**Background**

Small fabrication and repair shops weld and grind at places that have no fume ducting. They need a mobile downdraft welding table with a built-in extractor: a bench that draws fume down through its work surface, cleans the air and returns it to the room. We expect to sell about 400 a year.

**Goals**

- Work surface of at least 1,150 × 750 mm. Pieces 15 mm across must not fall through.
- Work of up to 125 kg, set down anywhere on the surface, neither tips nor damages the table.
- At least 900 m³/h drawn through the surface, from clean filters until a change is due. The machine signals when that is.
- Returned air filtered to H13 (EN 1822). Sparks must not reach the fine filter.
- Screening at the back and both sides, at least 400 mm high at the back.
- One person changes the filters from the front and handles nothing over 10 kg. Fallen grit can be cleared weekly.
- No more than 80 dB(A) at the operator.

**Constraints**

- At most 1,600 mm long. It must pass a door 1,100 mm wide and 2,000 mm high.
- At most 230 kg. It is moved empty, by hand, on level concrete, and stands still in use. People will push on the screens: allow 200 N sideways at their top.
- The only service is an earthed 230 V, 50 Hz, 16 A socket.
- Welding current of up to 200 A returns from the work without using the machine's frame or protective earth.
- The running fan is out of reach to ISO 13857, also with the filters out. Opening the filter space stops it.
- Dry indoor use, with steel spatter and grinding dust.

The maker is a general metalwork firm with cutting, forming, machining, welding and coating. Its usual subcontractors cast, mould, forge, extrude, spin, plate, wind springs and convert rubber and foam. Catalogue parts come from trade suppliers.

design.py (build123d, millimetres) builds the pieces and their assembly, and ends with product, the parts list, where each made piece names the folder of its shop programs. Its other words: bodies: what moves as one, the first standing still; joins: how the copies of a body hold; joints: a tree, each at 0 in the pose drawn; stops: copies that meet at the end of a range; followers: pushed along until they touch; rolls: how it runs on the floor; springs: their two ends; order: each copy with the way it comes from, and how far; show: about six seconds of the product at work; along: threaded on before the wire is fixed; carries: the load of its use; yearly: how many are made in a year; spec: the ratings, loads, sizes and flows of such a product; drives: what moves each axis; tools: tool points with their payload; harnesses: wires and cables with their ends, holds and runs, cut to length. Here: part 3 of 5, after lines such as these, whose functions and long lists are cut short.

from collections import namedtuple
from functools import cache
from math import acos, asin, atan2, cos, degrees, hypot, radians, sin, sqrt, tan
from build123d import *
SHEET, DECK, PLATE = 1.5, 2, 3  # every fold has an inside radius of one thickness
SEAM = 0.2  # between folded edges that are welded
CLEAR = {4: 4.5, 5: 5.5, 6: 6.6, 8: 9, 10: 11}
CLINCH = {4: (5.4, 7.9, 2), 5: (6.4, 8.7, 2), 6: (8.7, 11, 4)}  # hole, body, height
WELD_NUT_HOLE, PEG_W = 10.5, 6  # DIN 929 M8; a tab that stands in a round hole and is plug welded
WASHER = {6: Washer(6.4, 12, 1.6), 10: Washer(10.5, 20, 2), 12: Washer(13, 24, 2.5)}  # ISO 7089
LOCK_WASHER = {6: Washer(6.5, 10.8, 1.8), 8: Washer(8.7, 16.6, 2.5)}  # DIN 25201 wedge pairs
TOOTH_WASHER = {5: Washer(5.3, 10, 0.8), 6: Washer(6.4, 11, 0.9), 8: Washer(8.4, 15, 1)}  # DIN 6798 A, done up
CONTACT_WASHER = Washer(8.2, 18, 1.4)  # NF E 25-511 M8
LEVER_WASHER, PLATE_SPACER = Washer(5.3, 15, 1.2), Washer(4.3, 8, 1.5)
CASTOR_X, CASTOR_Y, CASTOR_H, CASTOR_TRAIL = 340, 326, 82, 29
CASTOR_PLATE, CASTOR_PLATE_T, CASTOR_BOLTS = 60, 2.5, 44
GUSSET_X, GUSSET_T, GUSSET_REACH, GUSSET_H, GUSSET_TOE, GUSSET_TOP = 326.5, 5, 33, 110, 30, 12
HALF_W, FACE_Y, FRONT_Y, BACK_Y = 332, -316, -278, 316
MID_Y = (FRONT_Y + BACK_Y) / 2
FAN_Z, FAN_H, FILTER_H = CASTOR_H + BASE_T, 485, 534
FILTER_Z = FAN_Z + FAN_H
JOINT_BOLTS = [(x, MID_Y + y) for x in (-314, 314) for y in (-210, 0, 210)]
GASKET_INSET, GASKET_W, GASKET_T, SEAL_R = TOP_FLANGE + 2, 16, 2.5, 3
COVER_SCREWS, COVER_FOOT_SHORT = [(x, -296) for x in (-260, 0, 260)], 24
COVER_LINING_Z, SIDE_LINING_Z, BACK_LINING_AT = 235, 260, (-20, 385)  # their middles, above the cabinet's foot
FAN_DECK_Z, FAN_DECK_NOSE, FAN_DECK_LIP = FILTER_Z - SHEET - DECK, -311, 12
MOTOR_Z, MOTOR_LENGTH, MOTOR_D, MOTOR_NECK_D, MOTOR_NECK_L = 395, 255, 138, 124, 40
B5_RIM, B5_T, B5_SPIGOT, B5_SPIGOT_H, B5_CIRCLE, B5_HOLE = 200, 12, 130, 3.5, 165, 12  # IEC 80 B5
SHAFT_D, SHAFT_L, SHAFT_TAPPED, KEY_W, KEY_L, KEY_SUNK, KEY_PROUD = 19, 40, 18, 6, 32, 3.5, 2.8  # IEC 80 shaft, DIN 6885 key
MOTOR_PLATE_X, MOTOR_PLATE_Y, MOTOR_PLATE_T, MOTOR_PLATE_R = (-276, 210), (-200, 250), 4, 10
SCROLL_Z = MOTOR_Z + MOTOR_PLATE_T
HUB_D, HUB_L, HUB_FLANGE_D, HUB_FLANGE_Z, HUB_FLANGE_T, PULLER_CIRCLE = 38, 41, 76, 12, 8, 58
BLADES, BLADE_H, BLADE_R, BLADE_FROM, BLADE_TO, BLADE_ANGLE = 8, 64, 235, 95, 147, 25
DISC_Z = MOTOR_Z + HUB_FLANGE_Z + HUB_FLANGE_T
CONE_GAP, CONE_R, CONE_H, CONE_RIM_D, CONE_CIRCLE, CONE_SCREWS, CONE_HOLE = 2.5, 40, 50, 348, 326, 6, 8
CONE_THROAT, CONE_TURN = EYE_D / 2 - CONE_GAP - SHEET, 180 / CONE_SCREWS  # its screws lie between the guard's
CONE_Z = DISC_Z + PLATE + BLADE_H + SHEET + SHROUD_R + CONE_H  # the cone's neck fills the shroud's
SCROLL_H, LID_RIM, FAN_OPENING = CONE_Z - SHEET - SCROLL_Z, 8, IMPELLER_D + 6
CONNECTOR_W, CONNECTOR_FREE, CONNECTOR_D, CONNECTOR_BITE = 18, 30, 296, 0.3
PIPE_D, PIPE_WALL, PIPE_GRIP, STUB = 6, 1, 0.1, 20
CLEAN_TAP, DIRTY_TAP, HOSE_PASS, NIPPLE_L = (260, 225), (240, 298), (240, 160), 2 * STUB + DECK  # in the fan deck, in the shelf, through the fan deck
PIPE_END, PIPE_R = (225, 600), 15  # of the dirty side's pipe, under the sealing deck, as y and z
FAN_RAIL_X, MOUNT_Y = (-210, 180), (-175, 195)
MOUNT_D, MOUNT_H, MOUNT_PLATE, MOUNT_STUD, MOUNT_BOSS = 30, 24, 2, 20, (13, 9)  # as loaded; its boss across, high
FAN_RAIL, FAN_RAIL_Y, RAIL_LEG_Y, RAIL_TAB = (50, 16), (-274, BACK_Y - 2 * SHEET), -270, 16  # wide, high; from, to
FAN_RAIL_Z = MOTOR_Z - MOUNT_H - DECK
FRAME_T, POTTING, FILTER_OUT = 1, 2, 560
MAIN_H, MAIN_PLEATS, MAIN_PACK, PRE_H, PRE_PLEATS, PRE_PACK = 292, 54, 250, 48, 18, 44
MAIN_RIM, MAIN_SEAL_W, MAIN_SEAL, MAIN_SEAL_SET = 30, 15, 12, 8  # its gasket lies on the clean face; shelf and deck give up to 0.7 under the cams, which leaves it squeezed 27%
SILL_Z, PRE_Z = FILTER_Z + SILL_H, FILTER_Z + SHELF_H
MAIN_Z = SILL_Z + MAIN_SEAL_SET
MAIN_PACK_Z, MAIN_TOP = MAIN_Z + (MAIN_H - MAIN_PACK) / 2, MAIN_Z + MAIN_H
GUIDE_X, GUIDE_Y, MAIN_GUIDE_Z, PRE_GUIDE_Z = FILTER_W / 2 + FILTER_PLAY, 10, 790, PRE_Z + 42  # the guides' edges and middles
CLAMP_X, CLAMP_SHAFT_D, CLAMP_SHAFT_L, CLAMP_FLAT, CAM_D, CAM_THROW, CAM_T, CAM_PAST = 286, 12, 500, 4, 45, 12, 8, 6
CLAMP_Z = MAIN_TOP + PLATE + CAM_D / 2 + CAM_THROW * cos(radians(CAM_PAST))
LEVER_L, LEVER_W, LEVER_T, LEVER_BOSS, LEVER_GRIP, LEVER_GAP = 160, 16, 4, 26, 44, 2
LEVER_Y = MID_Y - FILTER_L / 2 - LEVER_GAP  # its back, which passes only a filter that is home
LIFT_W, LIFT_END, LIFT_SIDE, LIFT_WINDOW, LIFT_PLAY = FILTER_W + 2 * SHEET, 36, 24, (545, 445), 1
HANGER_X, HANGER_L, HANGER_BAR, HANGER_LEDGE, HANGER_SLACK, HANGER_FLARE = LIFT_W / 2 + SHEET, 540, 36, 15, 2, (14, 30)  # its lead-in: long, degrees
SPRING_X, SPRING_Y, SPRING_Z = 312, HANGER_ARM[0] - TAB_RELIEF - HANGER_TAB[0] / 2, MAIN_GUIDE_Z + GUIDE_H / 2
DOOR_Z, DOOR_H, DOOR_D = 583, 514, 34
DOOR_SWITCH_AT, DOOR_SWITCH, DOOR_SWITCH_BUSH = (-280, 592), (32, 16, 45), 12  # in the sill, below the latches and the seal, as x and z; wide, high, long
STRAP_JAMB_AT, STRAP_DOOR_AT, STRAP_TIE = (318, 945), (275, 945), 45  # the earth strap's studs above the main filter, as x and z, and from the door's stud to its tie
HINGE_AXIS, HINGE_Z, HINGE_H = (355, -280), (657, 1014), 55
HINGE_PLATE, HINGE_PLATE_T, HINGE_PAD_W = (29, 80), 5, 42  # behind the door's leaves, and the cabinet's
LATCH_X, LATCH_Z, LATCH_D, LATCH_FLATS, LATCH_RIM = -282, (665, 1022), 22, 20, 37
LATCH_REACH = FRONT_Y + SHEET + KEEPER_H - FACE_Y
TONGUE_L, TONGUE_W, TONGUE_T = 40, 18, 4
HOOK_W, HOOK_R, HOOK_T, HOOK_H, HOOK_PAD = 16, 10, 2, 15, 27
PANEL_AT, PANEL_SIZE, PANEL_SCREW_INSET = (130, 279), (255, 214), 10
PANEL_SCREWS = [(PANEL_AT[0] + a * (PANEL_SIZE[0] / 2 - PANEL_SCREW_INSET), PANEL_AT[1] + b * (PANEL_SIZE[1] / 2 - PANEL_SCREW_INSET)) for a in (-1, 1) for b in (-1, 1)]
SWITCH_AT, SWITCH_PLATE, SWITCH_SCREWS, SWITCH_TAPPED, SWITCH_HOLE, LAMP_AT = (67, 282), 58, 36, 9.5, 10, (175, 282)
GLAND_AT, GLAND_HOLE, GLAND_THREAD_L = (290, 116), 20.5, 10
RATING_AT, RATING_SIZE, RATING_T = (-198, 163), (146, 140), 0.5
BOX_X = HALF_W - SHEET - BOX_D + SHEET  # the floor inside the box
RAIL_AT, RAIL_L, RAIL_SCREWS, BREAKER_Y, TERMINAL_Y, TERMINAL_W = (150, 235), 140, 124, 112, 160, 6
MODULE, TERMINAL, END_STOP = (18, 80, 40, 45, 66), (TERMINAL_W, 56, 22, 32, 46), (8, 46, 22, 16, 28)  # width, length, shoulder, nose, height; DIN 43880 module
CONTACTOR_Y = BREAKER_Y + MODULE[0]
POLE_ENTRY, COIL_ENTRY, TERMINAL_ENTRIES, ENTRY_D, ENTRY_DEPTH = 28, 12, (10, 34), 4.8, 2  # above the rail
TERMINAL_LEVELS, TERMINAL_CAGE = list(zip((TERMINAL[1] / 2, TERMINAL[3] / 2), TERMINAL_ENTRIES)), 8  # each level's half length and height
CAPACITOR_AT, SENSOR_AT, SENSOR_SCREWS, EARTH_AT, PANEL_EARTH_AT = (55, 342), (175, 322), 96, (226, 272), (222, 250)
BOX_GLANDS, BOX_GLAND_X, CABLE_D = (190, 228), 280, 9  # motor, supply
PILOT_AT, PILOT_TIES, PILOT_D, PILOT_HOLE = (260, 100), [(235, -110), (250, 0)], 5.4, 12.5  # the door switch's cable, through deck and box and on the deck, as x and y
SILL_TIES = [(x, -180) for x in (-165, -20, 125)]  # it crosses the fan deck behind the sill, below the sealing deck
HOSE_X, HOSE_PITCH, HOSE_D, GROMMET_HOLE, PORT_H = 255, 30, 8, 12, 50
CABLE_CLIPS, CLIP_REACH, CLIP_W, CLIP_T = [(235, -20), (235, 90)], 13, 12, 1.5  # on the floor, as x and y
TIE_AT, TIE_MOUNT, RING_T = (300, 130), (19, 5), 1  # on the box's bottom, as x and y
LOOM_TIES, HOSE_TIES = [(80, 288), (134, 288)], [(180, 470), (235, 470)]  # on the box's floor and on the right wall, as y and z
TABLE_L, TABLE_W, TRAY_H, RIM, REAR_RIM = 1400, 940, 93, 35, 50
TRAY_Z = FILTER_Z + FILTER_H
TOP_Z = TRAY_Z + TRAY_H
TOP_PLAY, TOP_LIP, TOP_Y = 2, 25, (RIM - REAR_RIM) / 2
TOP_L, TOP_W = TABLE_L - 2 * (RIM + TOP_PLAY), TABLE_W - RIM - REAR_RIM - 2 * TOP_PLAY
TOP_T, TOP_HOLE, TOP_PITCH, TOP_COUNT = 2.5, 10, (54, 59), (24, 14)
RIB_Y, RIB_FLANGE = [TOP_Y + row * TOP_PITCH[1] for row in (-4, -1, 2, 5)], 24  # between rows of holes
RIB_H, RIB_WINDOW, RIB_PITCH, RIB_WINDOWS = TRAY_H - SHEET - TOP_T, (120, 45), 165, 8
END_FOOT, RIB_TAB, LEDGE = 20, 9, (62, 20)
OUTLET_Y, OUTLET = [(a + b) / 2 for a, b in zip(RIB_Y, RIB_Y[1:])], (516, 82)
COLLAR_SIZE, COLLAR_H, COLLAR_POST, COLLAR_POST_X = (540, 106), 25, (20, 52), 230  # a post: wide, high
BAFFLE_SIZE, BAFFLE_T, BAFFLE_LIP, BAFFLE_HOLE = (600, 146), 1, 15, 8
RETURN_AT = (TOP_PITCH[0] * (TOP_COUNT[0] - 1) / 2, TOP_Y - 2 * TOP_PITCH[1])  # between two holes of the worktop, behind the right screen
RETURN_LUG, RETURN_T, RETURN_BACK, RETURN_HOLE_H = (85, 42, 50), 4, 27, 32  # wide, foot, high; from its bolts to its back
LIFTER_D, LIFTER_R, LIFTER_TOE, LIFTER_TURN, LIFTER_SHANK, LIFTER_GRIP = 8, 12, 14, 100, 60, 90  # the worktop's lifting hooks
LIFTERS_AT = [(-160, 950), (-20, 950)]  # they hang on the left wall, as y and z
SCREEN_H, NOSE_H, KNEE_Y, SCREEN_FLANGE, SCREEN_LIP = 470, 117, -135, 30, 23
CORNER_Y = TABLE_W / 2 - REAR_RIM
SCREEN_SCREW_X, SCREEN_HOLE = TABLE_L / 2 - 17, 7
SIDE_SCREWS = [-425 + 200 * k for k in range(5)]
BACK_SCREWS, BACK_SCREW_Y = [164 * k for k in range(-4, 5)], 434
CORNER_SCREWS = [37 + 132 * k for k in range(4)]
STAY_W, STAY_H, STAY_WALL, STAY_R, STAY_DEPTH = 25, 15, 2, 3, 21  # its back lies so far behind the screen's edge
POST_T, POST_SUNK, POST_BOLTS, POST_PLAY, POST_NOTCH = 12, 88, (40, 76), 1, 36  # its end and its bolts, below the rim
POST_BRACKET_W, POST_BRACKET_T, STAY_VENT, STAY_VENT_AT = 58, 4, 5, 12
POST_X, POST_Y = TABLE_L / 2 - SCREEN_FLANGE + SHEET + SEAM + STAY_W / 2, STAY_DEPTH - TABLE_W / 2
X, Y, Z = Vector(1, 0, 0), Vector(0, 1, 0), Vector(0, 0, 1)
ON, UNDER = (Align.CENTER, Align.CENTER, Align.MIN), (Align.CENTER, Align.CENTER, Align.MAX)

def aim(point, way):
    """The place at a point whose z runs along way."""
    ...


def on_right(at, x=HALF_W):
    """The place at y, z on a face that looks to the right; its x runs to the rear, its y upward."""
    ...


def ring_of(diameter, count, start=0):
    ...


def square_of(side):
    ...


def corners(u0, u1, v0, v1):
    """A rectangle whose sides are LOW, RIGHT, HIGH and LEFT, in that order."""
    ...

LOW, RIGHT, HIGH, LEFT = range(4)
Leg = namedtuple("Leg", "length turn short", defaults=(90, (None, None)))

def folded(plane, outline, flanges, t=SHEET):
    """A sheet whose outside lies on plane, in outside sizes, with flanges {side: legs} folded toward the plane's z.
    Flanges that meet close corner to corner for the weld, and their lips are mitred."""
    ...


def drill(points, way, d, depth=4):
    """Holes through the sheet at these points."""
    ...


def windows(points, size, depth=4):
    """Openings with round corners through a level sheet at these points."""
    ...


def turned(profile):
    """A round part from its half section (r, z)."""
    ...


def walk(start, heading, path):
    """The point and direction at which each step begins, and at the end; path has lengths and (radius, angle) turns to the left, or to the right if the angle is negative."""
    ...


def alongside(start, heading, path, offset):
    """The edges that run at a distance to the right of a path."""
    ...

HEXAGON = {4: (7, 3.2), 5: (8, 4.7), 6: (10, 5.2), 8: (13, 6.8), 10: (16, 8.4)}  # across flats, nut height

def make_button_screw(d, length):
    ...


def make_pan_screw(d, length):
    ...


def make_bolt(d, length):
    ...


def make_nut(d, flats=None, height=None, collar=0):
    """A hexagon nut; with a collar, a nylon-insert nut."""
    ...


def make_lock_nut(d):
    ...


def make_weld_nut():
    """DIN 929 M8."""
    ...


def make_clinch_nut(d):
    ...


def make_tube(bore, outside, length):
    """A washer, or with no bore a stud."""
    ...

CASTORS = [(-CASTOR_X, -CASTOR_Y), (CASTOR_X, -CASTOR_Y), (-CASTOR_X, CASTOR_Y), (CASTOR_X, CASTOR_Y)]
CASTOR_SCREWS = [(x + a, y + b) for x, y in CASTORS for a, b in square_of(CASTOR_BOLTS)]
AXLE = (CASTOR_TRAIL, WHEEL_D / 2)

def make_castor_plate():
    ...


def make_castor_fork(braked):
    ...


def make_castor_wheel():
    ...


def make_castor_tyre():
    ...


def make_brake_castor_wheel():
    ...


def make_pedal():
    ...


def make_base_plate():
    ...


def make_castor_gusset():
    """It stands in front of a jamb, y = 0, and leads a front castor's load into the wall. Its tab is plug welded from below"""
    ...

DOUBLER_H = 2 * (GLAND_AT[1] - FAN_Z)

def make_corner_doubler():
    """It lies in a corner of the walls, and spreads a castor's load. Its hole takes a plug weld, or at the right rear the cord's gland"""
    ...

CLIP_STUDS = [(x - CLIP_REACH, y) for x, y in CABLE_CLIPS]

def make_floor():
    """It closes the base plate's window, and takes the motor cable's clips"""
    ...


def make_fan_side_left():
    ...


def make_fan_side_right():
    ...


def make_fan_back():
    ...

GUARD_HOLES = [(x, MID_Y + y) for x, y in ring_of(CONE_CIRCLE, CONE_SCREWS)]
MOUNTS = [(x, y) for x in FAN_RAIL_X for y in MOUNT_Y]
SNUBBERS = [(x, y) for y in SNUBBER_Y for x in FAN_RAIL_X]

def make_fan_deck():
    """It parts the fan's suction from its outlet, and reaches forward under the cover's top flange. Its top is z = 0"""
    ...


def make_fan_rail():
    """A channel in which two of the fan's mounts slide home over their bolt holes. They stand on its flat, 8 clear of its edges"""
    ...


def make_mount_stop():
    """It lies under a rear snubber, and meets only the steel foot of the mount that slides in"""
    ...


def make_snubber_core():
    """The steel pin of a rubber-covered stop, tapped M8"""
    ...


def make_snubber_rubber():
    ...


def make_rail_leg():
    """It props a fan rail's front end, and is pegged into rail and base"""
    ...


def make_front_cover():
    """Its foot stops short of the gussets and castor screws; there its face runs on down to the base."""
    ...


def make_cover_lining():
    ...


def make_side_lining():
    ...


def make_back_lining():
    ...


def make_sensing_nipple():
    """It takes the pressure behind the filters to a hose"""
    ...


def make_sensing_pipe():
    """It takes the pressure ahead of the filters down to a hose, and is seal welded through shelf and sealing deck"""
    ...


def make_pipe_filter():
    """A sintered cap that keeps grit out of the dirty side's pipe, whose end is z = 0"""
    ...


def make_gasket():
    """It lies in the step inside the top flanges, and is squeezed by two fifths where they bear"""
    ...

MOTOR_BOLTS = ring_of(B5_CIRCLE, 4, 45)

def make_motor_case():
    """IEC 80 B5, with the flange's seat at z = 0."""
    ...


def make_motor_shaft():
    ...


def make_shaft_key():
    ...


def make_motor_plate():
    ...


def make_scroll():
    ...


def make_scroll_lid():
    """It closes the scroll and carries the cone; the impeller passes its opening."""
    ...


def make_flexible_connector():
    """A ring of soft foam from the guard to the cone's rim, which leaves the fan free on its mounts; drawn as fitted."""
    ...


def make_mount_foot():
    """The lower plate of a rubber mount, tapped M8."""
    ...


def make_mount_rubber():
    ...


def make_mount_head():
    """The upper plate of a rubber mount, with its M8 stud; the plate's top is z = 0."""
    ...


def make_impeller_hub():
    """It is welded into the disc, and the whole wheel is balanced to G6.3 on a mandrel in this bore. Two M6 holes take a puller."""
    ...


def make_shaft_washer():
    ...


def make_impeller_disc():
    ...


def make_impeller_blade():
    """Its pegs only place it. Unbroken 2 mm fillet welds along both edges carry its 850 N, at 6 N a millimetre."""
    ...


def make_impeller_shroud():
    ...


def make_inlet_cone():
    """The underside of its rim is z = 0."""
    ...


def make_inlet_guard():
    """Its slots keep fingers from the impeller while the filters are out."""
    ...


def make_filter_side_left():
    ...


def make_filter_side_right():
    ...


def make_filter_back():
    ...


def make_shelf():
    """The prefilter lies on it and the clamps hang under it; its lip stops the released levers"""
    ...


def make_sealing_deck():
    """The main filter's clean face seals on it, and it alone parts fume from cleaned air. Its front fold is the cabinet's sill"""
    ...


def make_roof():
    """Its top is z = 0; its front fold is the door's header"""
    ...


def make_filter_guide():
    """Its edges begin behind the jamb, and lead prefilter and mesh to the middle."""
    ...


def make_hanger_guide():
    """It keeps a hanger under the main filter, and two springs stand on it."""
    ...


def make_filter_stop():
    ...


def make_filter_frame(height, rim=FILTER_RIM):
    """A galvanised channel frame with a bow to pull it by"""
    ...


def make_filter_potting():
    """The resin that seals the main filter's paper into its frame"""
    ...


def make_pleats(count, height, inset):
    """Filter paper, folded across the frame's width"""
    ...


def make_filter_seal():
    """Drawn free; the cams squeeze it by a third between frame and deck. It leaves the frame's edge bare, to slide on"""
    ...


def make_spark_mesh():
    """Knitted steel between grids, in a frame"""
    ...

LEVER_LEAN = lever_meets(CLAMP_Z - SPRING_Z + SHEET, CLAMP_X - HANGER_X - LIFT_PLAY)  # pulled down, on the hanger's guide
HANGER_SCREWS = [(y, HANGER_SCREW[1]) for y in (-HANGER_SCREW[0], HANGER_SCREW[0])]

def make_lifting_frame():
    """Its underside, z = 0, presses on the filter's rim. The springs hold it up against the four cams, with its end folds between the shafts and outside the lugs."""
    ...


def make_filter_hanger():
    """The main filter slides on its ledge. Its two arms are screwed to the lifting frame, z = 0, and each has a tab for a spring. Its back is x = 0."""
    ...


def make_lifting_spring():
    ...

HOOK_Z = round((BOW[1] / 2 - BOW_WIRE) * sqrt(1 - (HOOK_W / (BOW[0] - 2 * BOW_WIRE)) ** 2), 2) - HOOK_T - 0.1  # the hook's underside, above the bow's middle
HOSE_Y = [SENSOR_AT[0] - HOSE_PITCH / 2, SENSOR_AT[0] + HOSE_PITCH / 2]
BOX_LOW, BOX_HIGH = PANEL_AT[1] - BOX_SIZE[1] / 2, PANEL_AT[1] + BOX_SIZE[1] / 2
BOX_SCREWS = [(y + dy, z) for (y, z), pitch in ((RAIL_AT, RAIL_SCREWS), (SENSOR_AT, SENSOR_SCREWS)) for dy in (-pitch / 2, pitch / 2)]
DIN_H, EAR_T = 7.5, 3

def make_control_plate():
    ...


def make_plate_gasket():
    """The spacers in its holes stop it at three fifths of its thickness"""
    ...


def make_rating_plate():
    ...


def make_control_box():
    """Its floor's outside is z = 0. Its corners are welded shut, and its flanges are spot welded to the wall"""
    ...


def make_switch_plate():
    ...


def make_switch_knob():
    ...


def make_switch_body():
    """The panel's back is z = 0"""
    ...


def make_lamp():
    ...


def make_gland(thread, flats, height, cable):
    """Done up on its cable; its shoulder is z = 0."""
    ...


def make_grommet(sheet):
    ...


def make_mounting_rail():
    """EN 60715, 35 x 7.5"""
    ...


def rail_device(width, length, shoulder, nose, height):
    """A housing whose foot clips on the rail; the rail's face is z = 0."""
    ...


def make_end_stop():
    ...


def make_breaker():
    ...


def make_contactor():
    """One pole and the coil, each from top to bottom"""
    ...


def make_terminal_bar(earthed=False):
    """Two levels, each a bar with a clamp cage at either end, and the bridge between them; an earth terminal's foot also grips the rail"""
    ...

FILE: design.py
@cache
def make_terminal(earthed=False):
    """A double-level block. Each of its four entries takes one wire, under a screw of its own"""
    with BuildPart() as part:
        add(rail_device(*TERMINAL))
        add(make_terminal_bar(earthed), mode=Mode.SUBTRACT)
        drill([(0, way * half, z) for way in (-1, 1) for half, z in TERMINAL_LEVELS], Y, ENTRY_D, ENTRY_DEPTH)
        drill([(0, way * (TERMINAL_LEVELS[1][0] - ENTRY_DEPTH - TERMINAL_CAGE / 2), TERMINAL[-1]) for way in (-1, 1)], Z, TERMINAL_W - 2, 4)  # upper clamp screws
    return part.part


def make_capacitor():
    with BuildPart() as part:
        add(turned([(0, -10), (4, -10), (4, 0), (20, 0), (20, 70), (18, 72), (0, 72)]))
    return part.part


def make_pressure_switch():
    with BuildPart() as part:
        add(turned([(0, 0), (38, 0), (38, 42), (30, 42), (28, 54), (0, 54)]))
        with BuildSketch():
            SlotCenterToCenter(SENSOR_SCREWS, 14)
        extrude(amount=EAR_T)
        with Locations(*[aim((x, PORT_H, HOSE_X - BOX_X), Y) for x in (-HOSE_PITCH / 2, HOSE_PITCH / 2)]):
            Cylinder(PIPE_D / 2, STUB, align=UNDER)
            Hole(PIPE_D / 2 - PIPE_WALL, STUB)
        drill([(-SENSOR_SCREWS / 2, 0), (SENSOR_SCREWS / 2, 0)], Z, CLEAR[4])
    return part.part


@cache
def make_cable_clip():
    """A lined P-clip along y; its foot is z = 0"""
    r = CABLE_D / 2 + CLIP_T
    with BuildPart() as part:
        with BuildSketch(Plane.XZ):
            Rectangle(CLIP_REACH + CLIP_W / 2, CLIP_T, align=(Align.MAX, Align.MIN))
            with Locations((0, r)):
                Circle(r)
                Circle(CABLE_D / 2, mode=Mode.SUBTRACT)
        extrude(amount=CLIP_W / 2, both=True)
        drill([(-CLIP_REACH, 0)], Z, CLEAR[5])
    return part.part


@cache
def make_tie_mount():
    side, height = TIE_MOUNT
    with BuildPart() as part:
        Box(side, side, 1.5, align=ON)
        Box(9, 9, height, align=ON)
        with Locations((0, 0, 1.5)):
            Box(4, side, 2, align=ON, mode=Mode.SUBTRACT)
    return part.part


# ---------------------------------------------------------------- table
HALF_L, HALF_D = TABLE_L / 2, TABLE_W / 2
END_X = HALF_L - SHEET
RIBS = [Pos(0, y) * Rot(0, 0, 180 * (y > MID_Y)) for y in RIB_Y]


def make_tray():
    with BuildPart() as part:
        add(folded(Plane.XY, corners(-HALF_L, HALF_L, -HALF_D, HALF_D), {LOW: [Leg(TRAY_H), Leg(RIM)], HIGH: [Leg(TRAY_H), Leg(REAR_RIM)]}))
        windows([(0, y) for y in OUTLET_Y], OUTLET)
        with Locations(*[(x, POST_Y - POST_T / 2, TRAY_H) for x in (-POST_X, POST_X)]):  # for the screens' posts
            Box(STAY_W + 2 * POST_PLAY, POST_T + 2 * POST_PLAY, 4 * SHEET, mode=Mode.SUBTRACT)
        drill(JOINT_BOLTS, Z, CLEAR[8])
        drill([(x, BACK_SCREW_Y, TRAY_H) for x in BACK_SCREWS], Z, CLINCH[6][0])
    return part.part


@cache
def make_tray_end_left():
    """It stands on the tray's floor, and its rim lies between the tray's."""
    half, wall = HALF_D - SHEET, Plane.YZ.offset(-HALF_L)
    rims = (REAR_RIM - SHEET + SEAM, RIM - SHEET + SEAM)
    with BuildPart() as part:
        add(folded(wall, corners(-half, half, SHEET, TRAY_H), {LOW: [Leg(END_FOOT, short=(2 * SHEET,) * 2)], HIGH: [Leg(RIM, short=rims)]}))
        with BuildSketch(wall):  # ears that close it up to the tray's rims
            for span in ((SHEET - half, RIM - HALF_D - SHEET), (HALF_D - REAR_RIM + SHEET, half - SHEET)):
                Polygon(*corners(*span, TRAY_H - 2 * SHEET, TRAY_H - SHEET), align=None)
        extrude(amount=SHEET)
        drill([(-SCREEN_SCREW_X, y, TRAY_H) for y in SIDE_SCREWS], Z, CLINCH[6][0])
        with Locations(*[(END_FOOT - HALF_L, (rib * Pos(0, (SHEET - RIB_FLANGE) / 2)).position.Y, SHEET) for rib in RIBS]):  # notches that space the ribs
            Box(2 * (RIB_TAB + SEAM), SHEET + SEAM, SHEET, align=ON, mode=Mode.SUBTRACT)
    return part.part


def make_tray_end_right():
    with BuildPart() as part:
        add(mirror(make_tray_end_left(), Plane.YZ, mode=Mode.PRIVATE))
    return part.part


@cache
def make_rib():
    """A Z with its top flange centred on y = 0 and its foot toward -y"""
    web, foot = Plane((0, -RIB_FLANGE / 2, 0), -X, Y), (END_FOOT - SHEET + 1,) * 2
    with BuildPart() as part:
        add(folded(web, corners(-END_X, END_X, 0, RIB_H), {LOW: [Leg(RIB_FLANGE, -90, foot)], HIGH: [Leg(RIB_FLANGE)]}))
        with BuildSketch(web):
            with Locations((0, RIB_H / 2)):
                with GridLocations(RIB_PITCH, 0, RIB_WINDOWS, 1):
                    SlotOverall(*RIB_WINDOW)
        extrude(amount=SHEET, mode=Mode.SUBTRACT)
        with BuildSketch(web):  # tabs for the notches in the tray's ends
            for way in (-1, 1):
                Polygon(*corners(*sorted(way * (HALF_L - END_FOOT + x) for x in (1, RIB_TAB)), SEAM, 2 * SHEET), align=None)
        extrude(amount=SHEET)
    return part.part


@cache
def make_ledge():
    """Its top is z = 0 and the wall y = 0. Its ends are notched for the screens' posts"""
    notch = END_X - POST_X + STAY_W / 2 + POST_PLAY
    with BuildPart() as part:
        add(folded(Plane.XY.reverse(), corners(notch - END_X, END_X - notch, -LEDGE[0], 0), {HIGH: [Leg(LEDGE[1])]}, DECK))
        with BuildSketch():
            Polygon(*corners(-END_X, END_X, STAY_DEPTH - SHEET + POST_PLAY, LEDGE[0]), align=None)
        extrude(amount=-DECK)
    return part.part


@cache
def make_post_bracket():
    """It is welded to the tray's floor, end and ledge, and a screen's post is bolted to its bare face, y = 0. The post's middle is x = 0 and the rim z = 0"""
    wall, floor, top = POST_X - END_X, SHEET - TRAY_H, -TOP_LIP - DECK
    toe, step = wall + END_FOOT, floor + SHEET + SEAM
    with BuildPart() as part:
        with BuildSketch(Plane.XZ):
            Polygon((toe, floor), (wall + POST_BRACKET_W, floor), (wall + POST_BRACKET_W, top), (wall, top), (wall, step + SHEET), (wall + SHEET, step), (toe, step), align=None)
        extrude(amount=-POST_BRACKET_T)
        drill([(0, 0, -z) for z in POST_BOLTS], Y, CLEAR[8], POST_BRACKET_T)
    return part.part


COLLAR_POSTS = [(a * COLLAR_POST_X, b * (COLLAR_SIZE[1] - SHEET) / 2) for a in (-1, 1) for b in (-1, 1)]


@cache
def make_outlet_collar():
    """An upstand round an outlet, with four posts whose pegs place the baffle"""
    (w, h), (wide, high) = COLLAR_SIZE, COLLAR_POST
    with BuildPart() as part:
        add(folded(Plane.XY, corners(-w / 2, w / 2, -h / 2, h / 2), {side: [Leg(COLLAR_H)] for side in range(4)}))
        windows([(0, 0)], OUTLET)
        with Locations(*[(x, y, COLLAR_H) for x, y in COLLAR_POSTS]):
            Box(wide, SHEET, high - COLLAR_H, align=ON)
            Box(PEG_W, SHEET, high - COLLAR_H + BAFFLE_LIP, align=ON)
    return part.part


@cache
def make_baffle():
    """A pan that roofs an outlet, catches the slag that falls there, and is lifted out to be emptied"""
    w, h = BAFFLE_SIZE
    with BuildPart() as part:
        add(folded(Plane.XY, corners(-w / 2, w / 2, -h / 2, h / 2), {side: [Leg(BAFFLE_LIP)] for side in range(4)}, BAFFLE_T))
        drill(COLLAR_POSTS, Z, BAFFLE_HOLE)
    return part.part


RETURN_BOLTS = [(0, y) for y in (-TOP_PITCH[1] / 2, TOP_PITCH[1] / 2)]


def make_return_lug():
    """It is bolted on the worktop's bare steel, z = 0, and takes the welding return's clamp, or its M10 cable lug, for 250 A"""
    wide, foot, high = RETURN_LUG
    with BuildPart() as part:
        add(folded(Plane.XY, corners(RETURN_BACK - foot, RETURN_BACK, -wide / 2, wide / 2), {RIGHT: [Leg(high)]}, RETURN_T))
        drill(RETURN_BOLTS, Z, CLEAR[8], RETURN_T)
        drill([(RETURN_BACK, 0, RETURN_HOLE_H)], X, CLEAR[10], RETURN_T)
    return part.part


# From the toe's tip up the shank, and round a three-cornered handle that is centred over it
LIFTER_SIDE = round(LIFTER_GRIP + 2 * LIFTER_R * (sqrt(3) - 1))
LIFTER_PATH = [LIFTER_TOE, (LIFTER_R, LIFTER_TURN), LIFTER_SHANK, (LIFTER_R, -30), LIFTER_SIDE, *[(LIFTER_R, 120), LIFTER_GRIP] * 2]
LIFTER_HEADING = 90 - LIFTER_TURN
LIFTER_TIP = -walk((LIFTER_GRIP / 2, 0), LIFTER_HEADING, LIFTER_PATH[:-2])[-1][0]


@cache
def make_lifting_hook():
    """Its toe goes through a hole of the worktop, and raises the edge for the hands. The grip's middle is the origin"""
    with BuildPart() as part:
        path = Wire(alongside(LIFTER_TIP, LIFTER_HEADING, LIFTER_PATH, 0))
        with BuildSketch(Plane(path @ 0, z_dir=path % 0)):
            Circle(LIFTER_D / 2)
        sweep(path=path)
    return part.part


def make_worktop():
    """Its top is z = 0."""
    with BuildPart() as part:
        add(folded(Plane.XY.reverse(), corners(-TOP_L / 2, TOP_L / 2, -TOP_W / 2, TOP_W / 2), {LOW: [Leg(TOP_LIP)], HIGH: [Leg(TOP_LIP)]}, TOP_T))
        with GridLocations(*TOP_PITCH, *TOP_COUNT):
            Hole(TOP_HOLE / 2, 2 * TOP_T)
    return part.part


@cache
def make_side_screen_left():
    outline = [(-HALF_D, 0), (CORNER_Y, 0), (CORNER_Y, SCREEN_H), (KNEE_Y, SCREEN_H), (-HALF_D, NOSE_H)]
    plain, lipped = [Leg(SCREEN_FLANGE)], [Leg(SCREEN_FLANGE), Leg(SCREEN_LIP)]
    foot = [Leg(SCREEN_FLANGE, short=(POST_NOTCH, None))]  # it leaves room for the post
    with BuildPart() as part:
        add(folded(Plane.YZ.offset(-HALF_L), outline, dict(enumerate([foot, plain, lipped, lipped, lipped]))))
        with BuildSketch(Plane.YZ.offset(-HALF_L)):  # an ear runs down to the rim there
            Polygon(*corners(3 * SHEET - HALF_D, POST_NOTCH - SHEET - HALF_D, 0, 2 * SHEET), align=None)
        extrude(amount=SHEET)
        drill([(-SCREEN_SCREW_X, y, 0) for y in SIDE_SCREWS], Z, SCREEN_HOLE)
        drill([(-SCREEN_SCREW_X, CORNER_Y, z) for z in CORNER_SCREWS], Y, SCREEN_HOLE)
    return part.part


def make_side_screen_right():
    with BuildPart() as part:
        add(mirror(make_side_screen_left(), Plane.YZ, mode=Mode.PRIVATE))
    return part.part


SLOPE = degrees(atan2(SCREEN_H - NOSE_H, KNEE_Y + HALF_D))
POST_H = NOSE_H - STAY_DEPTH * tan(radians(90 - SLOPE) / 2)  # of its back, above the rim
STAY_L, STAY_MITRE = (SCREEN_H - SHEET - POST_PLAY - POST_H) / sin(radians(SLOPE)), 90 - SLOPE  # along its back


@cache
def make_screen_post():
    """A flat bar, tapped M8, whose top is cut square to the stay. Its back is y = 0 and the tray's rim z = 0"""
    with BuildPart() as part:
        with BuildSketch(Plane.YZ):
            Polygon((-POST_T, -POST_SUNK), (0, -POST_SUNK), (0, POST_H), (-POST_T, POST_H + POST_T * tan(radians(STAY_MITRE))), align=None)
        extrude(amount=STAY_W / 2, both=True)
        drill([(0, 0, -z) for z in POST_BOLTS], Y, 8, POST_T)
    return part.part


@cache
def make_screen_stay():
    """A tube from the post to the knee, stitch welded along the screen's lip and across its top flange. Its back is y = 0"""
    with BuildPart() as part:
        with BuildSketch():
            with Locations((0, -STAY_H / 2)):
                RectangleRounded(STAY_W, STAY_H, STAY_R)
                RectangleRounded(STAY_W - 2 * STAY_WALL, STAY_H - 2 * STAY_WALL, STAY_R - STAY_WALL, mode=Mode.SUBTRACT)
        extrude(amount=STAY_L + STAY_H)
        split(bisect_by=Plane((0, 0, STAY_L), z_dir=-Z.rotate(Axis.X, STAY_MITRE)))
        drill([(0, 0, STAY_VENT_AT)], Y, STAY_VENT)
    return part.part


def make_back_screen():
    plain = [Leg(REAR_RIM)]
    with BuildPart() as part:
        add(folded(Plane.XZ.offset(-HALF_D), corners(-HALF_L, HALF_L, 0, SCREEN_H), {LOW: plain, RIGHT: plain, HIGH: [*plain, Leg(SCREEN_LIP)], LEFT: plain}))
        drill([(x, BACK_SCREW_Y, 0) for x in BACK_SCREWS], Z, SCREEN_HOLE)
    return part.part


@cache
def make_corner_angle():
    """It is spot welded in the back screen's end and takes the side screen's screws"""
    half = SCREEN_H / 2 - SCREEN_LIP - 0.5
    with BuildPart() as part:
        add(folded(Plane.ZX, corners(-half, half, 0, SCREEN_FLANGE - SHEET), {LOW: [Leg(SCREEN_FLANGE)]}, DECK))
        drill([(END_X - SCREEN_SCREW_X, 0, z - SCREEN_H / 2) for z in CORNER_SCREWS], Y, CLINCH[6][0])
    return part.part


# ---------------------------------------------------------------- places
FAN_AXIS, DECK_TOP = Pos(0, MID_Y), FAN_DECK_Z + DECK
ROOF_Z, FLOOR_Z = TRAY_Z - SHEET, TRAY_Z + SHEET
WALL_X, PANEL_BACK = HALF_W - SHEET, HALF_W + PLATE_SPACER.t
PANEL_X = PANEL_BACK + DECK
GUIDES = [Plane((way * WALL_X, GUIDE_Y, PRE_GUIDE_Z), Y, Z * -way).location for way in (-1, 1)]

FILTER_SIDES = [FAN_AXIS * Rot(0, 0, turn) for turn in (0, 180)]
SPRINGS = [(x, MID_Y + y) for x in (-SPRING_X, SPRING_X) for y in (-SPRING_Y, SPRING_Y)]
HANGER_SEATS = [aim((way * (LIFT_W / 2 - PLATE), MID_Y + y, MAIN_TOP + z), X * -way) for way in (-1, 1) for y, z in HANGER_SCREWS]
POSTS = [Pos(x, POST_Y, TOP_Z) for x in (-POST_X, POST_X)]
POST_SEATS = [p * aim((0, POST_BRACKET_T, -z), Y) for p in POSTS for z in POST_BOLTS]
RETURN_SEAT = Pos(*RETURN_AT, TOP_Z)
CLAMPS = [(Pos(way * CLAMP_X, 0, CLAMP_Z), way) for way in (-1, 1)]
LEVERS = [p * Rot(0, 180 + way * LEVER_LEAN, 0) * Pos(0, LEVER_Y) for p, way in CLAMPS]
LEVER_SEATS = [p * aim((0, -LEVER_T, 0), -Y) for p in LEVERS]
LIFTER_CLIPS = [Pos(-HALF_W, *at) * Rot(0, 0, -90) for at in LIFTERS_AT]
LIFTER_HANG = HOOK_Z + HOOK_T + LIFTER_D / 2
HINGE_PADS = [Pos(2 * WALL_X - HINGE_PLATE_T, 0, HINGE_Z[0]) * Rot(0, 180, 0), Pos(0, 0, HINGE_Z[1])]
LATCHES = [Plane((LATCH_X, FACE_Y, z), -X, Y).location for z in LATCH_Z]
GLANDS = [aim((HALF_W, *GLAND_AT), X), *[aim((BOX_GLAND_X, y, BOX_LOW), -Z) for y in BOX_GLANDS]]
GLAND_NUTS = [p * aim((0, 0, -t), -Z) for p, t in zip(GLANDS, (SHEET + PLATE, SHEET, SHEET))]
PILOT_GLANDS = [aim((*PILOT_AT, FAN_DECK_Z), -Z), aim((*PILOT_AT, BOX_HIGH), Z)]
PILOT_NUTS = [p * aim((0, 0, -t), -Z) for p, t in zip(PILOT_GLANDS, (DECK, SHEET))]
DOOR_SWITCH_SEAT = Plane((DOOR_SWITCH_AT[0], FRONT_Y + DECK, DOOR_SWITCH_AT[1]), -X, Y).location
DOUBLERS = [Plane((x * WALL_X, y, FAN_Z + DOUBLER_H / 2), X * -x, Z * -x * inward).location for x in (-1, 1) for y, inward in ((FRONT_Y + SHEET, 1), (BACK_Y - 2 * SHEET, -1))]
SCREEN_FEET = [(x, y) for x in (-SCREEN_SCREW_X, SCREEN_SCREW_X) for y in SIDE_SCREWS] + [(x, BACK_SCREW_Y) for x in BACK_SCREWS]
SCREEN_CORNERS = [(x, TOP_Z + z) for x in (-SCREEN_SCREW_X, SCREEN_SCREW_X) for z in CORNER_SCREWS]
TERMINALS_Y = [TERMINAL_Y + k * TERMINAL_W for k in range(6)]
FEED, LIVE, NEUTRAL, AUX, MOTOR_EARTH, CORD_EARTH = range(len(TERMINALS_Y))
TERMINALS = [on_right((y, RAIL_AT[1]), BOX_X + DIN_H) for y in TERMINALS_Y]
END_STOPS_Y = [middle + way * (width + END_STOP[0]) / 2 for middle, width in (((BREAKER_Y + CONTACTOR_Y) / 2, 2 * MODULE[0]), ((TERMINALS_Y[0] + TERMINALS_Y[-1]) / 2, len(TERMINALS) * TERMINAL_W)) for way in (-1, 1)]
EARTH_POINTS = [aim((BOX_X, *EARTH_AT), X), aim((PANEL_BACK, *PANEL_EARTH_AT), -X),  # box, control plate, filter cabinet, door
                aim((STRAP_JAMB_AT[0], FRONT_Y + SHEET, STRAP_JAMB_AT[1]), Y), aim((STRAP_DOOR_AT[0], FACE_Y + DOOR_D, STRAP_DOOR_AT[1]), Y)]
EARTH_SEAT = TOOTH_WASHER[5].t + HEXAGON[5][1]  # the ring terminal lies between two nuts, each on a toothed washer
EARTH_STACK = [p * Pos(0, 0, z) for p in EARTH_POINTS for z in (0, EARTH_SEAT + RING_T)]
BASE_TOP = FAN_Z + SHEET
# Each tie mount as the copy that it sticks on and its seat, whose x runs along the cable
TIES = {
    "cord": ("Control box-1", Plane((*TIE_AT, BOX_LOW + SHEET), Y, Z)),
    **{name: ("Control box-1", Plane((BOX_X, *at), Y, X)) for name, at in zip(("loom in", "loom out"), LOOM_TIES)},
    **{name: ("Fan deck-1", Plane((*at, DECK_TOP), Y, Z)) for name, at in zip(("deck front", "deck rear"), PILOT_TIES)},
    **{name: ("Fan side right-1", Plane((WALL_X, *at), Z, -X)) for name, at in zip(("dirty", "clean"), HOSE_TIES)},
    **{name: ("Fan deck-1", Plane((*at, DECK_TOP), X, Z)) for name, at in zip(("sill left", "sill middle", "sill right"), SILL_TIES)},
    "liner": ("Door liner-1", Plane(EARTH_POINTS[3].position - Z * STRAP_TIE, Z, Y)),
}


def over(points, z, way=Z):
    return [aim((p[0], p[1], z), way) for p in points]


def beside(points, x, way=X):
    return [aim((x, *p), way) for p in points]


MOUNT_FEET, MOUNT_HEADS = ([FAN_AXIS * p for p in over(MOUNTS, z)] for z in (MOTOR_Z - MOUNT_H, MOTOR_Z))
MOUNT_SEATS, IMPELLER_SEAT = [FAN_AXIS * p for p in over(MOUNTS, FAN_RAIL_Z, -Z)], Pos(0, MID_Y, MOTOR_Z + HUB_L + PLATE)
SNUBBER_FEET = [FAN_AXIS * p for p in over(SNUBBERS[:2], FAN_RAIL_Z + DECK) + over(SNUBBERS[2:], FAN_RAIL_Z + DECK + SHEET)]
SNUBBER_SEATS = [FAN_AXIS * p for p in over(SNUBBERS, FAN_RAIL_Z, -Z)]
LID_HOLES = [(x, MID_Y + y) for x, y in ring_of(CONE_CIRCLE, CONE_SCREWS, CONE_TURN)]
CONE_SEATS, CAPACITOR_SEAT = over(GUARD_HOLES, DECK_TOP + SHEET) + over(LID_HOLES, CONE_Z + SHEET), aim((BOX_X - SHEET, *CAPACITOR_AT), -X)
TONGUE_SEATS = [p * Pos(0, 0, LATCH_REACH + TONGUE_T) for p in LATCHES]
JOINT_SEATS = over(JOINT_BOLTS, FILTER_Z + SHEET) + over(JOINT_BOLTS, FLOOR_Z)
SCREEN_SEATS = over(SCREEN_FEET, TOP_Z + SHEET) + [aim((x, CORNER_Y - SHEET, z), -Y) for x, z in SCREEN_CORNERS]

if __name__ == "__main__":
    assembly = Compound(children=[
        Pos(0, 0, CASTOR_H) * make_base_plate(),  # Base plate-1
        Pos(0, 0, FAN_Z) * make_floor(),  # Floor-1
        Pos(0, 0, FAN_Z) * make_fan_side_left(),  # Fan side left-1
        Pos(0, 0, FAN_Z) * make_fan_side_right(),  # Fan side right-1
        Pos(0, 0, FAN_Z) * make_fan_back(),  # Fan back-1
        *[Pos(x, FRONT_Y, FAN_Z) * make_castor_gusset() for x in (-GUSSET_X, GUSSET_X)],  # Castor gusset
        *[p * make_corner_doubler() for p in DOUBLERS],  # Corner doubler
        Pos(0, 0, DECK_TOP) * make_fan_deck(),  # Fan deck-1
        Pos(*CLEAN_TAP, FAN_DECK_Z - STUB) * make_sensing_nipple(),  # Sensing nipple-1
        *[Pos(x, 0, FAN_RAIL_Z) * make_fan_rail() for x in FAN_RAIL_X],  # Fan rail
        *[Pos(x, RAIL_LEG_Y, FAN_Z) * make_rail_leg() for x in FAN_RAIL_X],  # Rail leg
        *[FAN_AXIS * p * make_mount_stop() for p in over(SNUBBERS[2:], FAN_RAIL_Z + DECK)],  # Mount stop
        *[p * make_snubber_core() for p in SNUBBER_FEET],  # Snubber core
        *[p * make_snubber_rubber() for p in SNUBBER_FEET],  # Snubber rubber
        *[p * Pos(0, 0, LOCK_WASHER[8].t) * make_bolt(8, 16) for p in SNUBBER_SEATS],  # Snubber bolt
        Pos(0, 0, FAN_Z) * make_front_cover(),  # Front cover-1
        *[p * make_button_screw(5, 12) for p in over(COVER_SCREWS, FILTER_Z) + over(COVER_SCREWS, CASTOR_H, -Z)],  # Cover screw
        *[p * make_clinch_nut(5) for p in over(COVER_SCREWS, FAN_DECK_Z, -Z) + over(COVER_SCREWS, FAN_Z + SHEET)],  # Cover nut
        Plane((0, FACE_Y + SHEET, FAN_Z + COVER_LINING_Z), X, Y).location * make_cover_lining(),  # Cover lining-1
        on_right((MID_Y, FAN_Z + SIDE_LINING_Z), -WALL_X) * make_side_lining(),  # Side lining-1
        Plane((BACK_LINING_AT[0], BACK_Y - 2 * SHEET, FAN_Z + BACK_LINING_AT[1]), X, -Y).location * make_back_lining(),  # Back lining-1
        *[Pos(*p) * make_castor_plate() for p in CASTORS[:2]],  # Castor plate
        *[Pos(*p) * make_castor_fork(False) for p in CASTORS[:2]],  # Castor fork
        *[aim((x + AXLE[0], y, AXLE[1]), Y) * make_castor_wheel() for x, y in CASTORS[:2]],  # Castor wheel
        *[aim((x + AXLE[0], y, AXLE[1]), Y) * make_castor_tyre() for x, y in CASTORS[:2]],  # Castor tyre
        *[Pos(*p) * make_castor_plate() for p in CASTORS[2:]],  # Brake castor plate
        *[Pos(*p) * make_castor_fork(True) for p in CASTORS[2:]],  # Brake castor fork
        *[aim((x + AXLE[0], y, AXLE[1]), Y) * make_brake_castor_wheel() for x, y in CASTORS[2:]],  # Brake castor wheel
        *[Pos(*p) * make_pedal() for p in CASTORS[2:]],  # Brake pedal
        *[p * make_button_screw(6, 18) for p in over(CASTOR_SCREWS, FAN_Z)],  # Castor screw
        *[p * make_lock_nut(6) for p in over(CASTOR_SCREWS, CASTOR_H - CASTOR_PLATE_T, -Z)],  # Castor nut

        Pos(0, MID_Y, MOTOR_Z) * make_motor_case(),  # Motor case-1
        Pos(0, MID_Y, MOTOR_Z) * make_motor_shaft(),  # Motor shaft-1
        Pos(SHAFT_D / 2 - KEY_SUNK, MID_Y, MOTOR_Z + SHAFT_L / 2) * make_shaft_key(),  # Shaft key-1
        Pos(0, MID_Y, MOTOR_Z) * make_motor_plate(),  # Motor plate-1
        Pos(0, MID_Y, SCROLL_Z) * make_scroll(),  # Scroll-1
        Pos(0, MID_Y, SCROLL_Z + SCROLL_H) * make_scroll_lid(),  # Scroll lid-1
        *[FAN_AXIS * p * make_bolt(10, 35) for p in over(MOTOR_BOLTS, SCROLL_Z)],  # Motor bolt
        *[FAN_AXIS * p * make_tube(*WASHER[10]) for p in over(MOTOR_BOLTS, MOTOR_Z - B5_T, -Z)],  # Motor washer
        *[FAN_AXIS * p * make_lock_nut(10) for p in over(MOTOR_BOLTS, MOTOR_Z - B5_T - WASHER[10].t, -Z)],  # Motor nut
        *[p * make_mount_foot() for p in MOUNT_FEET],  # Mount foot
        *[p * make_mount_rubber() for p in MOUNT_FEET],  # Mount rubber
        *[p * make_mount_head() for p in MOUNT_HEADS],  # Mount head
        *[p * Pos(0, 0, MOTOR_PLATE_T) * make_lock_nut(8) for p in MOUNT_HEADS],  # Mount nut
        *[p * make_tube(*LOCK_WASHER[8]) for p in MOUNT_SEATS + SNUBBER_SEATS],  # Mount washer
        *[p * Pos(0, 0, LOCK_WASHER[8].t) * make_bolt(8, 12) for p in MOUNT_SEATS],  # Mount bolt
        Pos(0, MID_Y, MOTOR_Z) * make_impeller_hub(),  # Impeller hub-1
        Pos(0, MID_Y, DISC_Z) * make_impeller_disc(),  # Impeller disc-1
        *[Pos(0, MID_Y, DISC_Z + PLATE) * Rot(0, 0, 360 * k / BLADES) * make_impeller_blade() for k in range(BLADES)],  # Impeller blade
        Pos(0, MID_Y, DISC_Z + PLATE + BLADE_H) * make_impeller_shroud(),  # Impeller shroud-1
        IMPELLER_SEAT * make_tube(*LOCK_WASHER[6]),  # Impeller washer-1
        Pos(0, MID_Y, MOTOR_Z + HUB_L) * make_shaft_washer(),  # Shaft washer-1
        IMPELLER_SEAT * Pos(0, 0, LOCK_WASHER[6].t) * make_bolt(6, 20),  # Shaft bolt-1
        Pos(0, MID_Y, CONE_Z) * Rot(0, 0, CONE_TURN) * make_inlet_cone(),  # Inlet cone-1
        Pos(0, MID_Y, CONE_Z + SHEET - CONNECTOR_BITE) * make_flexible_connector(),  # Flexible connector-1
        Pos(0, MID_Y, DECK_TOP) * make_inlet_guard(),  # Inlet guard-1
        *[p * make_tube(*TOOTH_WASHER[6]) for p in CONE_SEATS],  # Cone washer
        *[p * Pos(0, 0, TOOTH_WASHER[6].t) * make_pan_screw(6, 12) for p in CONE_SEATS],  # Cone screw
        *[p * make_clinch_nut(6) for p in over(GUARD_HOLES, FAN_DECK_Z, -Z) + over(LID_HOLES, CONE_Z - SHEET, -Z)],  # Cone nut

        on_right(PANEL_AT, BOX_X - SHEET) * make_control_box(),  # Control box-1
        on_right(PANEL_AT, PANEL_BACK) * make_control_plate(),  # Control plate-1
        on_right(PANEL_AT, (HALF_W + PANEL_BACK - GASKET_T) / 2) * make_plate_gasket(),  # Plate gasket-1
        *[p * make_tube(*PLATE_SPACER) for p in beside(PANEL_SCREWS, HALF_W)],  # Plate spacer
        *[p * make_button_screw(4, 10) for p in beside(PANEL_SCREWS, PANEL_X)],  # Panel screw
        *[p * make_clinch_nut(4) for p in beside(PANEL_SCREWS, WALL_X, -X) + beside(BOX_SCREWS, BOX_X - SHEET, -X)],  # Panel nut
        on_right(RATING_AT) * make_rating_plate(),  # Rating plate-1
        on_right(SWITCH_AT, PANEL_X) * make_switch_plate(),  # Switch plate-1
        on_right(SWITCH_AT, PANEL_X) * make_switch_knob(),  # Switch knob-1
        on_right(SWITCH_AT, PANEL_BACK) * make_switch_body(),  # Main switch-1
        *[on_right(SWITCH_AT, PANEL_BACK) * p * make_pan_screw(4, 14) for p in over(square_of(SWITCH_SCREWS), -4, -Z)],  # Switch screw
        on_right(LAMP_AT, PANEL_X) * make_lamp(),  # Filter lamp-1
        aim((PANEL_BACK, *LAMP_AT), -X) * make_nut(22, 27, 6),  # Lamp nut-1
        *[p * make_gland(20, 24, 31, CABLE_D) for p in GLANDS],  # Cable gland
        *[p * make_nut(20, 24, 5) for p in GLAND_NUTS],  # Gland nut
        *[p * make_gland(12, 15, 22, PILOT_D) for p in PILOT_GLANDS],  # Small gland
        *[p * make_nut(12, 17, 5) for p in PILOT_NUTS],  # Small gland nut
        *[aim((HOSE_X, y, BOX_HIGH - SHEET), Z) * make_grommet(SHEET) for y in HOSE_Y],  # Grommet
        Pos(*HOSE_PASS, FAN_DECK_Z) * make_grommet(DECK),  # Deck grommet-1
        on_right(RAIL_AT, BOX_X) * make_mounting_rail(),  # Mounting rail-1
        on_right((BREAKER_Y, RAIL_AT[1]), BOX_X + DIN_H) * make_breaker(),  # Circuit breaker-1
        on_right((CONTACTOR_Y, RAIL_AT[1]), BOX_X + DIN_H) * make_contactor(),  # Contactor-1
        *[p * make_terminal() for p in TERMINALS[:MOTOR_EARTH]],  # Terminal
        *[p * make_terminal_bar() for p in TERMINALS[:MOTOR_EARTH]],  # Terminal bar
        *[p * make_terminal(True) for p in TERMINALS[MOTOR_EARTH:]],  # Earth terminal
        *[p * make_terminal_bar(True) for p in TERMINALS[MOTOR_EARTH:]],  # Earth terminal bar
        *[on_right((y, RAIL_AT[1]), BOX_X + DIN_H) * make_end_stop() for y in END_STOPS_Y],  # End stop
        on_right(CAPACITOR_AT, BOX_X) * make_capacitor(),  # Run capacitor-1
        CAPACITOR_SEAT * make_tube(*TOOTH_WASHER[8]),  # Capacitor washer-1
        CAPACITOR_SEAT * Pos(0, 0, TOOTH_WASHER[8].t) * make_nut(8),  # Capacitor nut-1
        on_right(SENSOR_AT, BOX_X) * make_pressure_switch(),  # Pressure switch-1
        *[p * make_pan_screw(4, 8) for p in beside(BOX_SCREWS[:2], BOX_X + 1) + beside(BOX_SCREWS[2:], BOX_X + EAR_T)],  # Box screw
        *[p * Pos(0, 0, -SHEET) * make_tube(0, 5, 16) for p in EARTH_POINTS[:1] + EARTH_POINTS[2:]],  # Earth stud
        EARTH_POINTS[1] * make_tube(0, 5, 16),  # Plate stud-1
        *[p * make_tube(*TOOTH_WASHER[5]) for p in EARTH_STACK],  # Earth washer
        *[p * Pos(0, 0, TOOTH_WASHER[5].t) * make_nut(5) for p in EARTH_STACK],  # Earth nut
        *[seat.location * make_tie_mount() for _, seat in TIES.values()],  # Tie mount
        *[p * make_tube(0, 5, 12) for p in over(CLIP_STUDS, FAN_Z)],  # Clip stud
        *[Pos(*p, BASE_TOP) * make_cable_clip() for p in CABLE_CLIPS],  # Cable clip
        *[p * make_lock_nut(5) for p in over(CLIP_STUDS, BASE_TOP + CLIP_T)],  # Clip nut

        *[Pos(0, 0, z + (SHEET - GASKET_T) / 2) * make_gasket() for z in (DECK_TOP, ROOF_Z)],  # Gasket
        *[p * make_weld_nut() for p in over(JOINT_BOLTS, FAN_DECK_Z, -Z) + over(JOINT_BOLTS, ROOF_Z - SHEET, -Z)],  # Weld nut
        *[p * make_tube(*CONTACT_WASHER) for p in JOINT_SEATS],  # Joint washer
        *[p * Pos(0, 0, CONTACT_WASHER.t) * make_bolt(8, 16) for p in JOINT_SEATS],  # Joint bolt
        Pos(0, 0, FILTER_Z) * make_filter_side_left(),  # Filter side left-1
        Pos(0, 0, FILTER_Z) * make_filter_side_right(),  # Filter side right-1
        Pos(0, 0, FILTER_Z) * make_filter_back(),  # Filter back-1
        Pos(0, 0, SILL_Z) * make_sealing_deck(),  # Sealing deck-1
        on_right(PIPE_END, DIRTY_TAP[0]) * make_sensing_pipe(),  # Sensing pipe-1
        Pos(0, 0, PRE_Z) * make_shelf(),  # Shelf-1
        Pos(0, 0, ROOF_Z) * make_roof(),  # Roof-1
        *[p * make_filter_guide() for p in GUIDES],  # Filter guide
        *[p * Pos(-WALL_X, 0, MAIN_GUIDE_Z) * Rot(0, 0, 90) * make_hanger_guide() for p in FILTER_SIDES],  # Hanger guide
        *[Pos(0, BACK_Y - 2 * SHEET, z) * make_filter_stop() for z in (MAIN_GUIDE_Z, PRE_GUIDE_Z)],  # Filter stop
        Pos(*DIRTY_TAP, PRE_Z + STUB) * make_pipe_filter(),  # Pipe filter-1
        Pos(0, MID_Y, MAIN_Z) * make_filter_frame(MAIN_H, MAIN_RIM),  # Main filter frame-1
        Pos(0, MID_Y, MAIN_PACK_Z) * make_pleats(MAIN_PLEATS, MAIN_PACK, FRAME_T + POTTING),  # Main filter pack-1
        Pos(0, MID_Y, MAIN_PACK_Z) * make_filter_potting(),  # Main filter potting-1
        Pos(0, MID_Y, MAIN_Z - (MAIN_SEAL_SET + MAIN_SEAL) / 2) * make_filter_seal(),  # Main filter seal-1
        Pos(0, MID_Y, PRE_Z) * make_filter_frame(PRE_H),  # Prefilter frame-1
        Pos(0, MID_Y, PRE_Z + (PRE_H - PRE_PACK) / 2) * make_pleats(PRE_PLEATS, PRE_PACK, FRAME_T),  # Prefilter pack-1
        Pos(0, MID_Y, PRE_Z + PRE_H) * make_spark_mesh(),  # Spark mesh-1
        Pos(0, MID_Y, MAIN_TOP) * make_lifting_frame(),  # Lifting frame-1
        *[p * Pos(-HANGER_X, 0, MAIN_TOP) * make_filter_hanger() for p in FILTER_SIDES],  # Filter hanger
        *[p * make_tube(*TOOTH_WASHER[5]) for p in HANGER_SEATS],  # Hanger washer
        *[p * Pos(0, 0, TOOTH_WASHER[5].t) * make_bolt(5, 10) for p in HANGER_SEATS],  # Hanger bolt
        *[p * aim((0, 0, -PLATE - SHEET), -Z) * make_clinch_nut(5) for p in HANGER_SEATS],  # Hanger nut
        *[p * make_lifting_spring() for p in over(SPRINGS, SPRING_Z)],  # Lifting spring
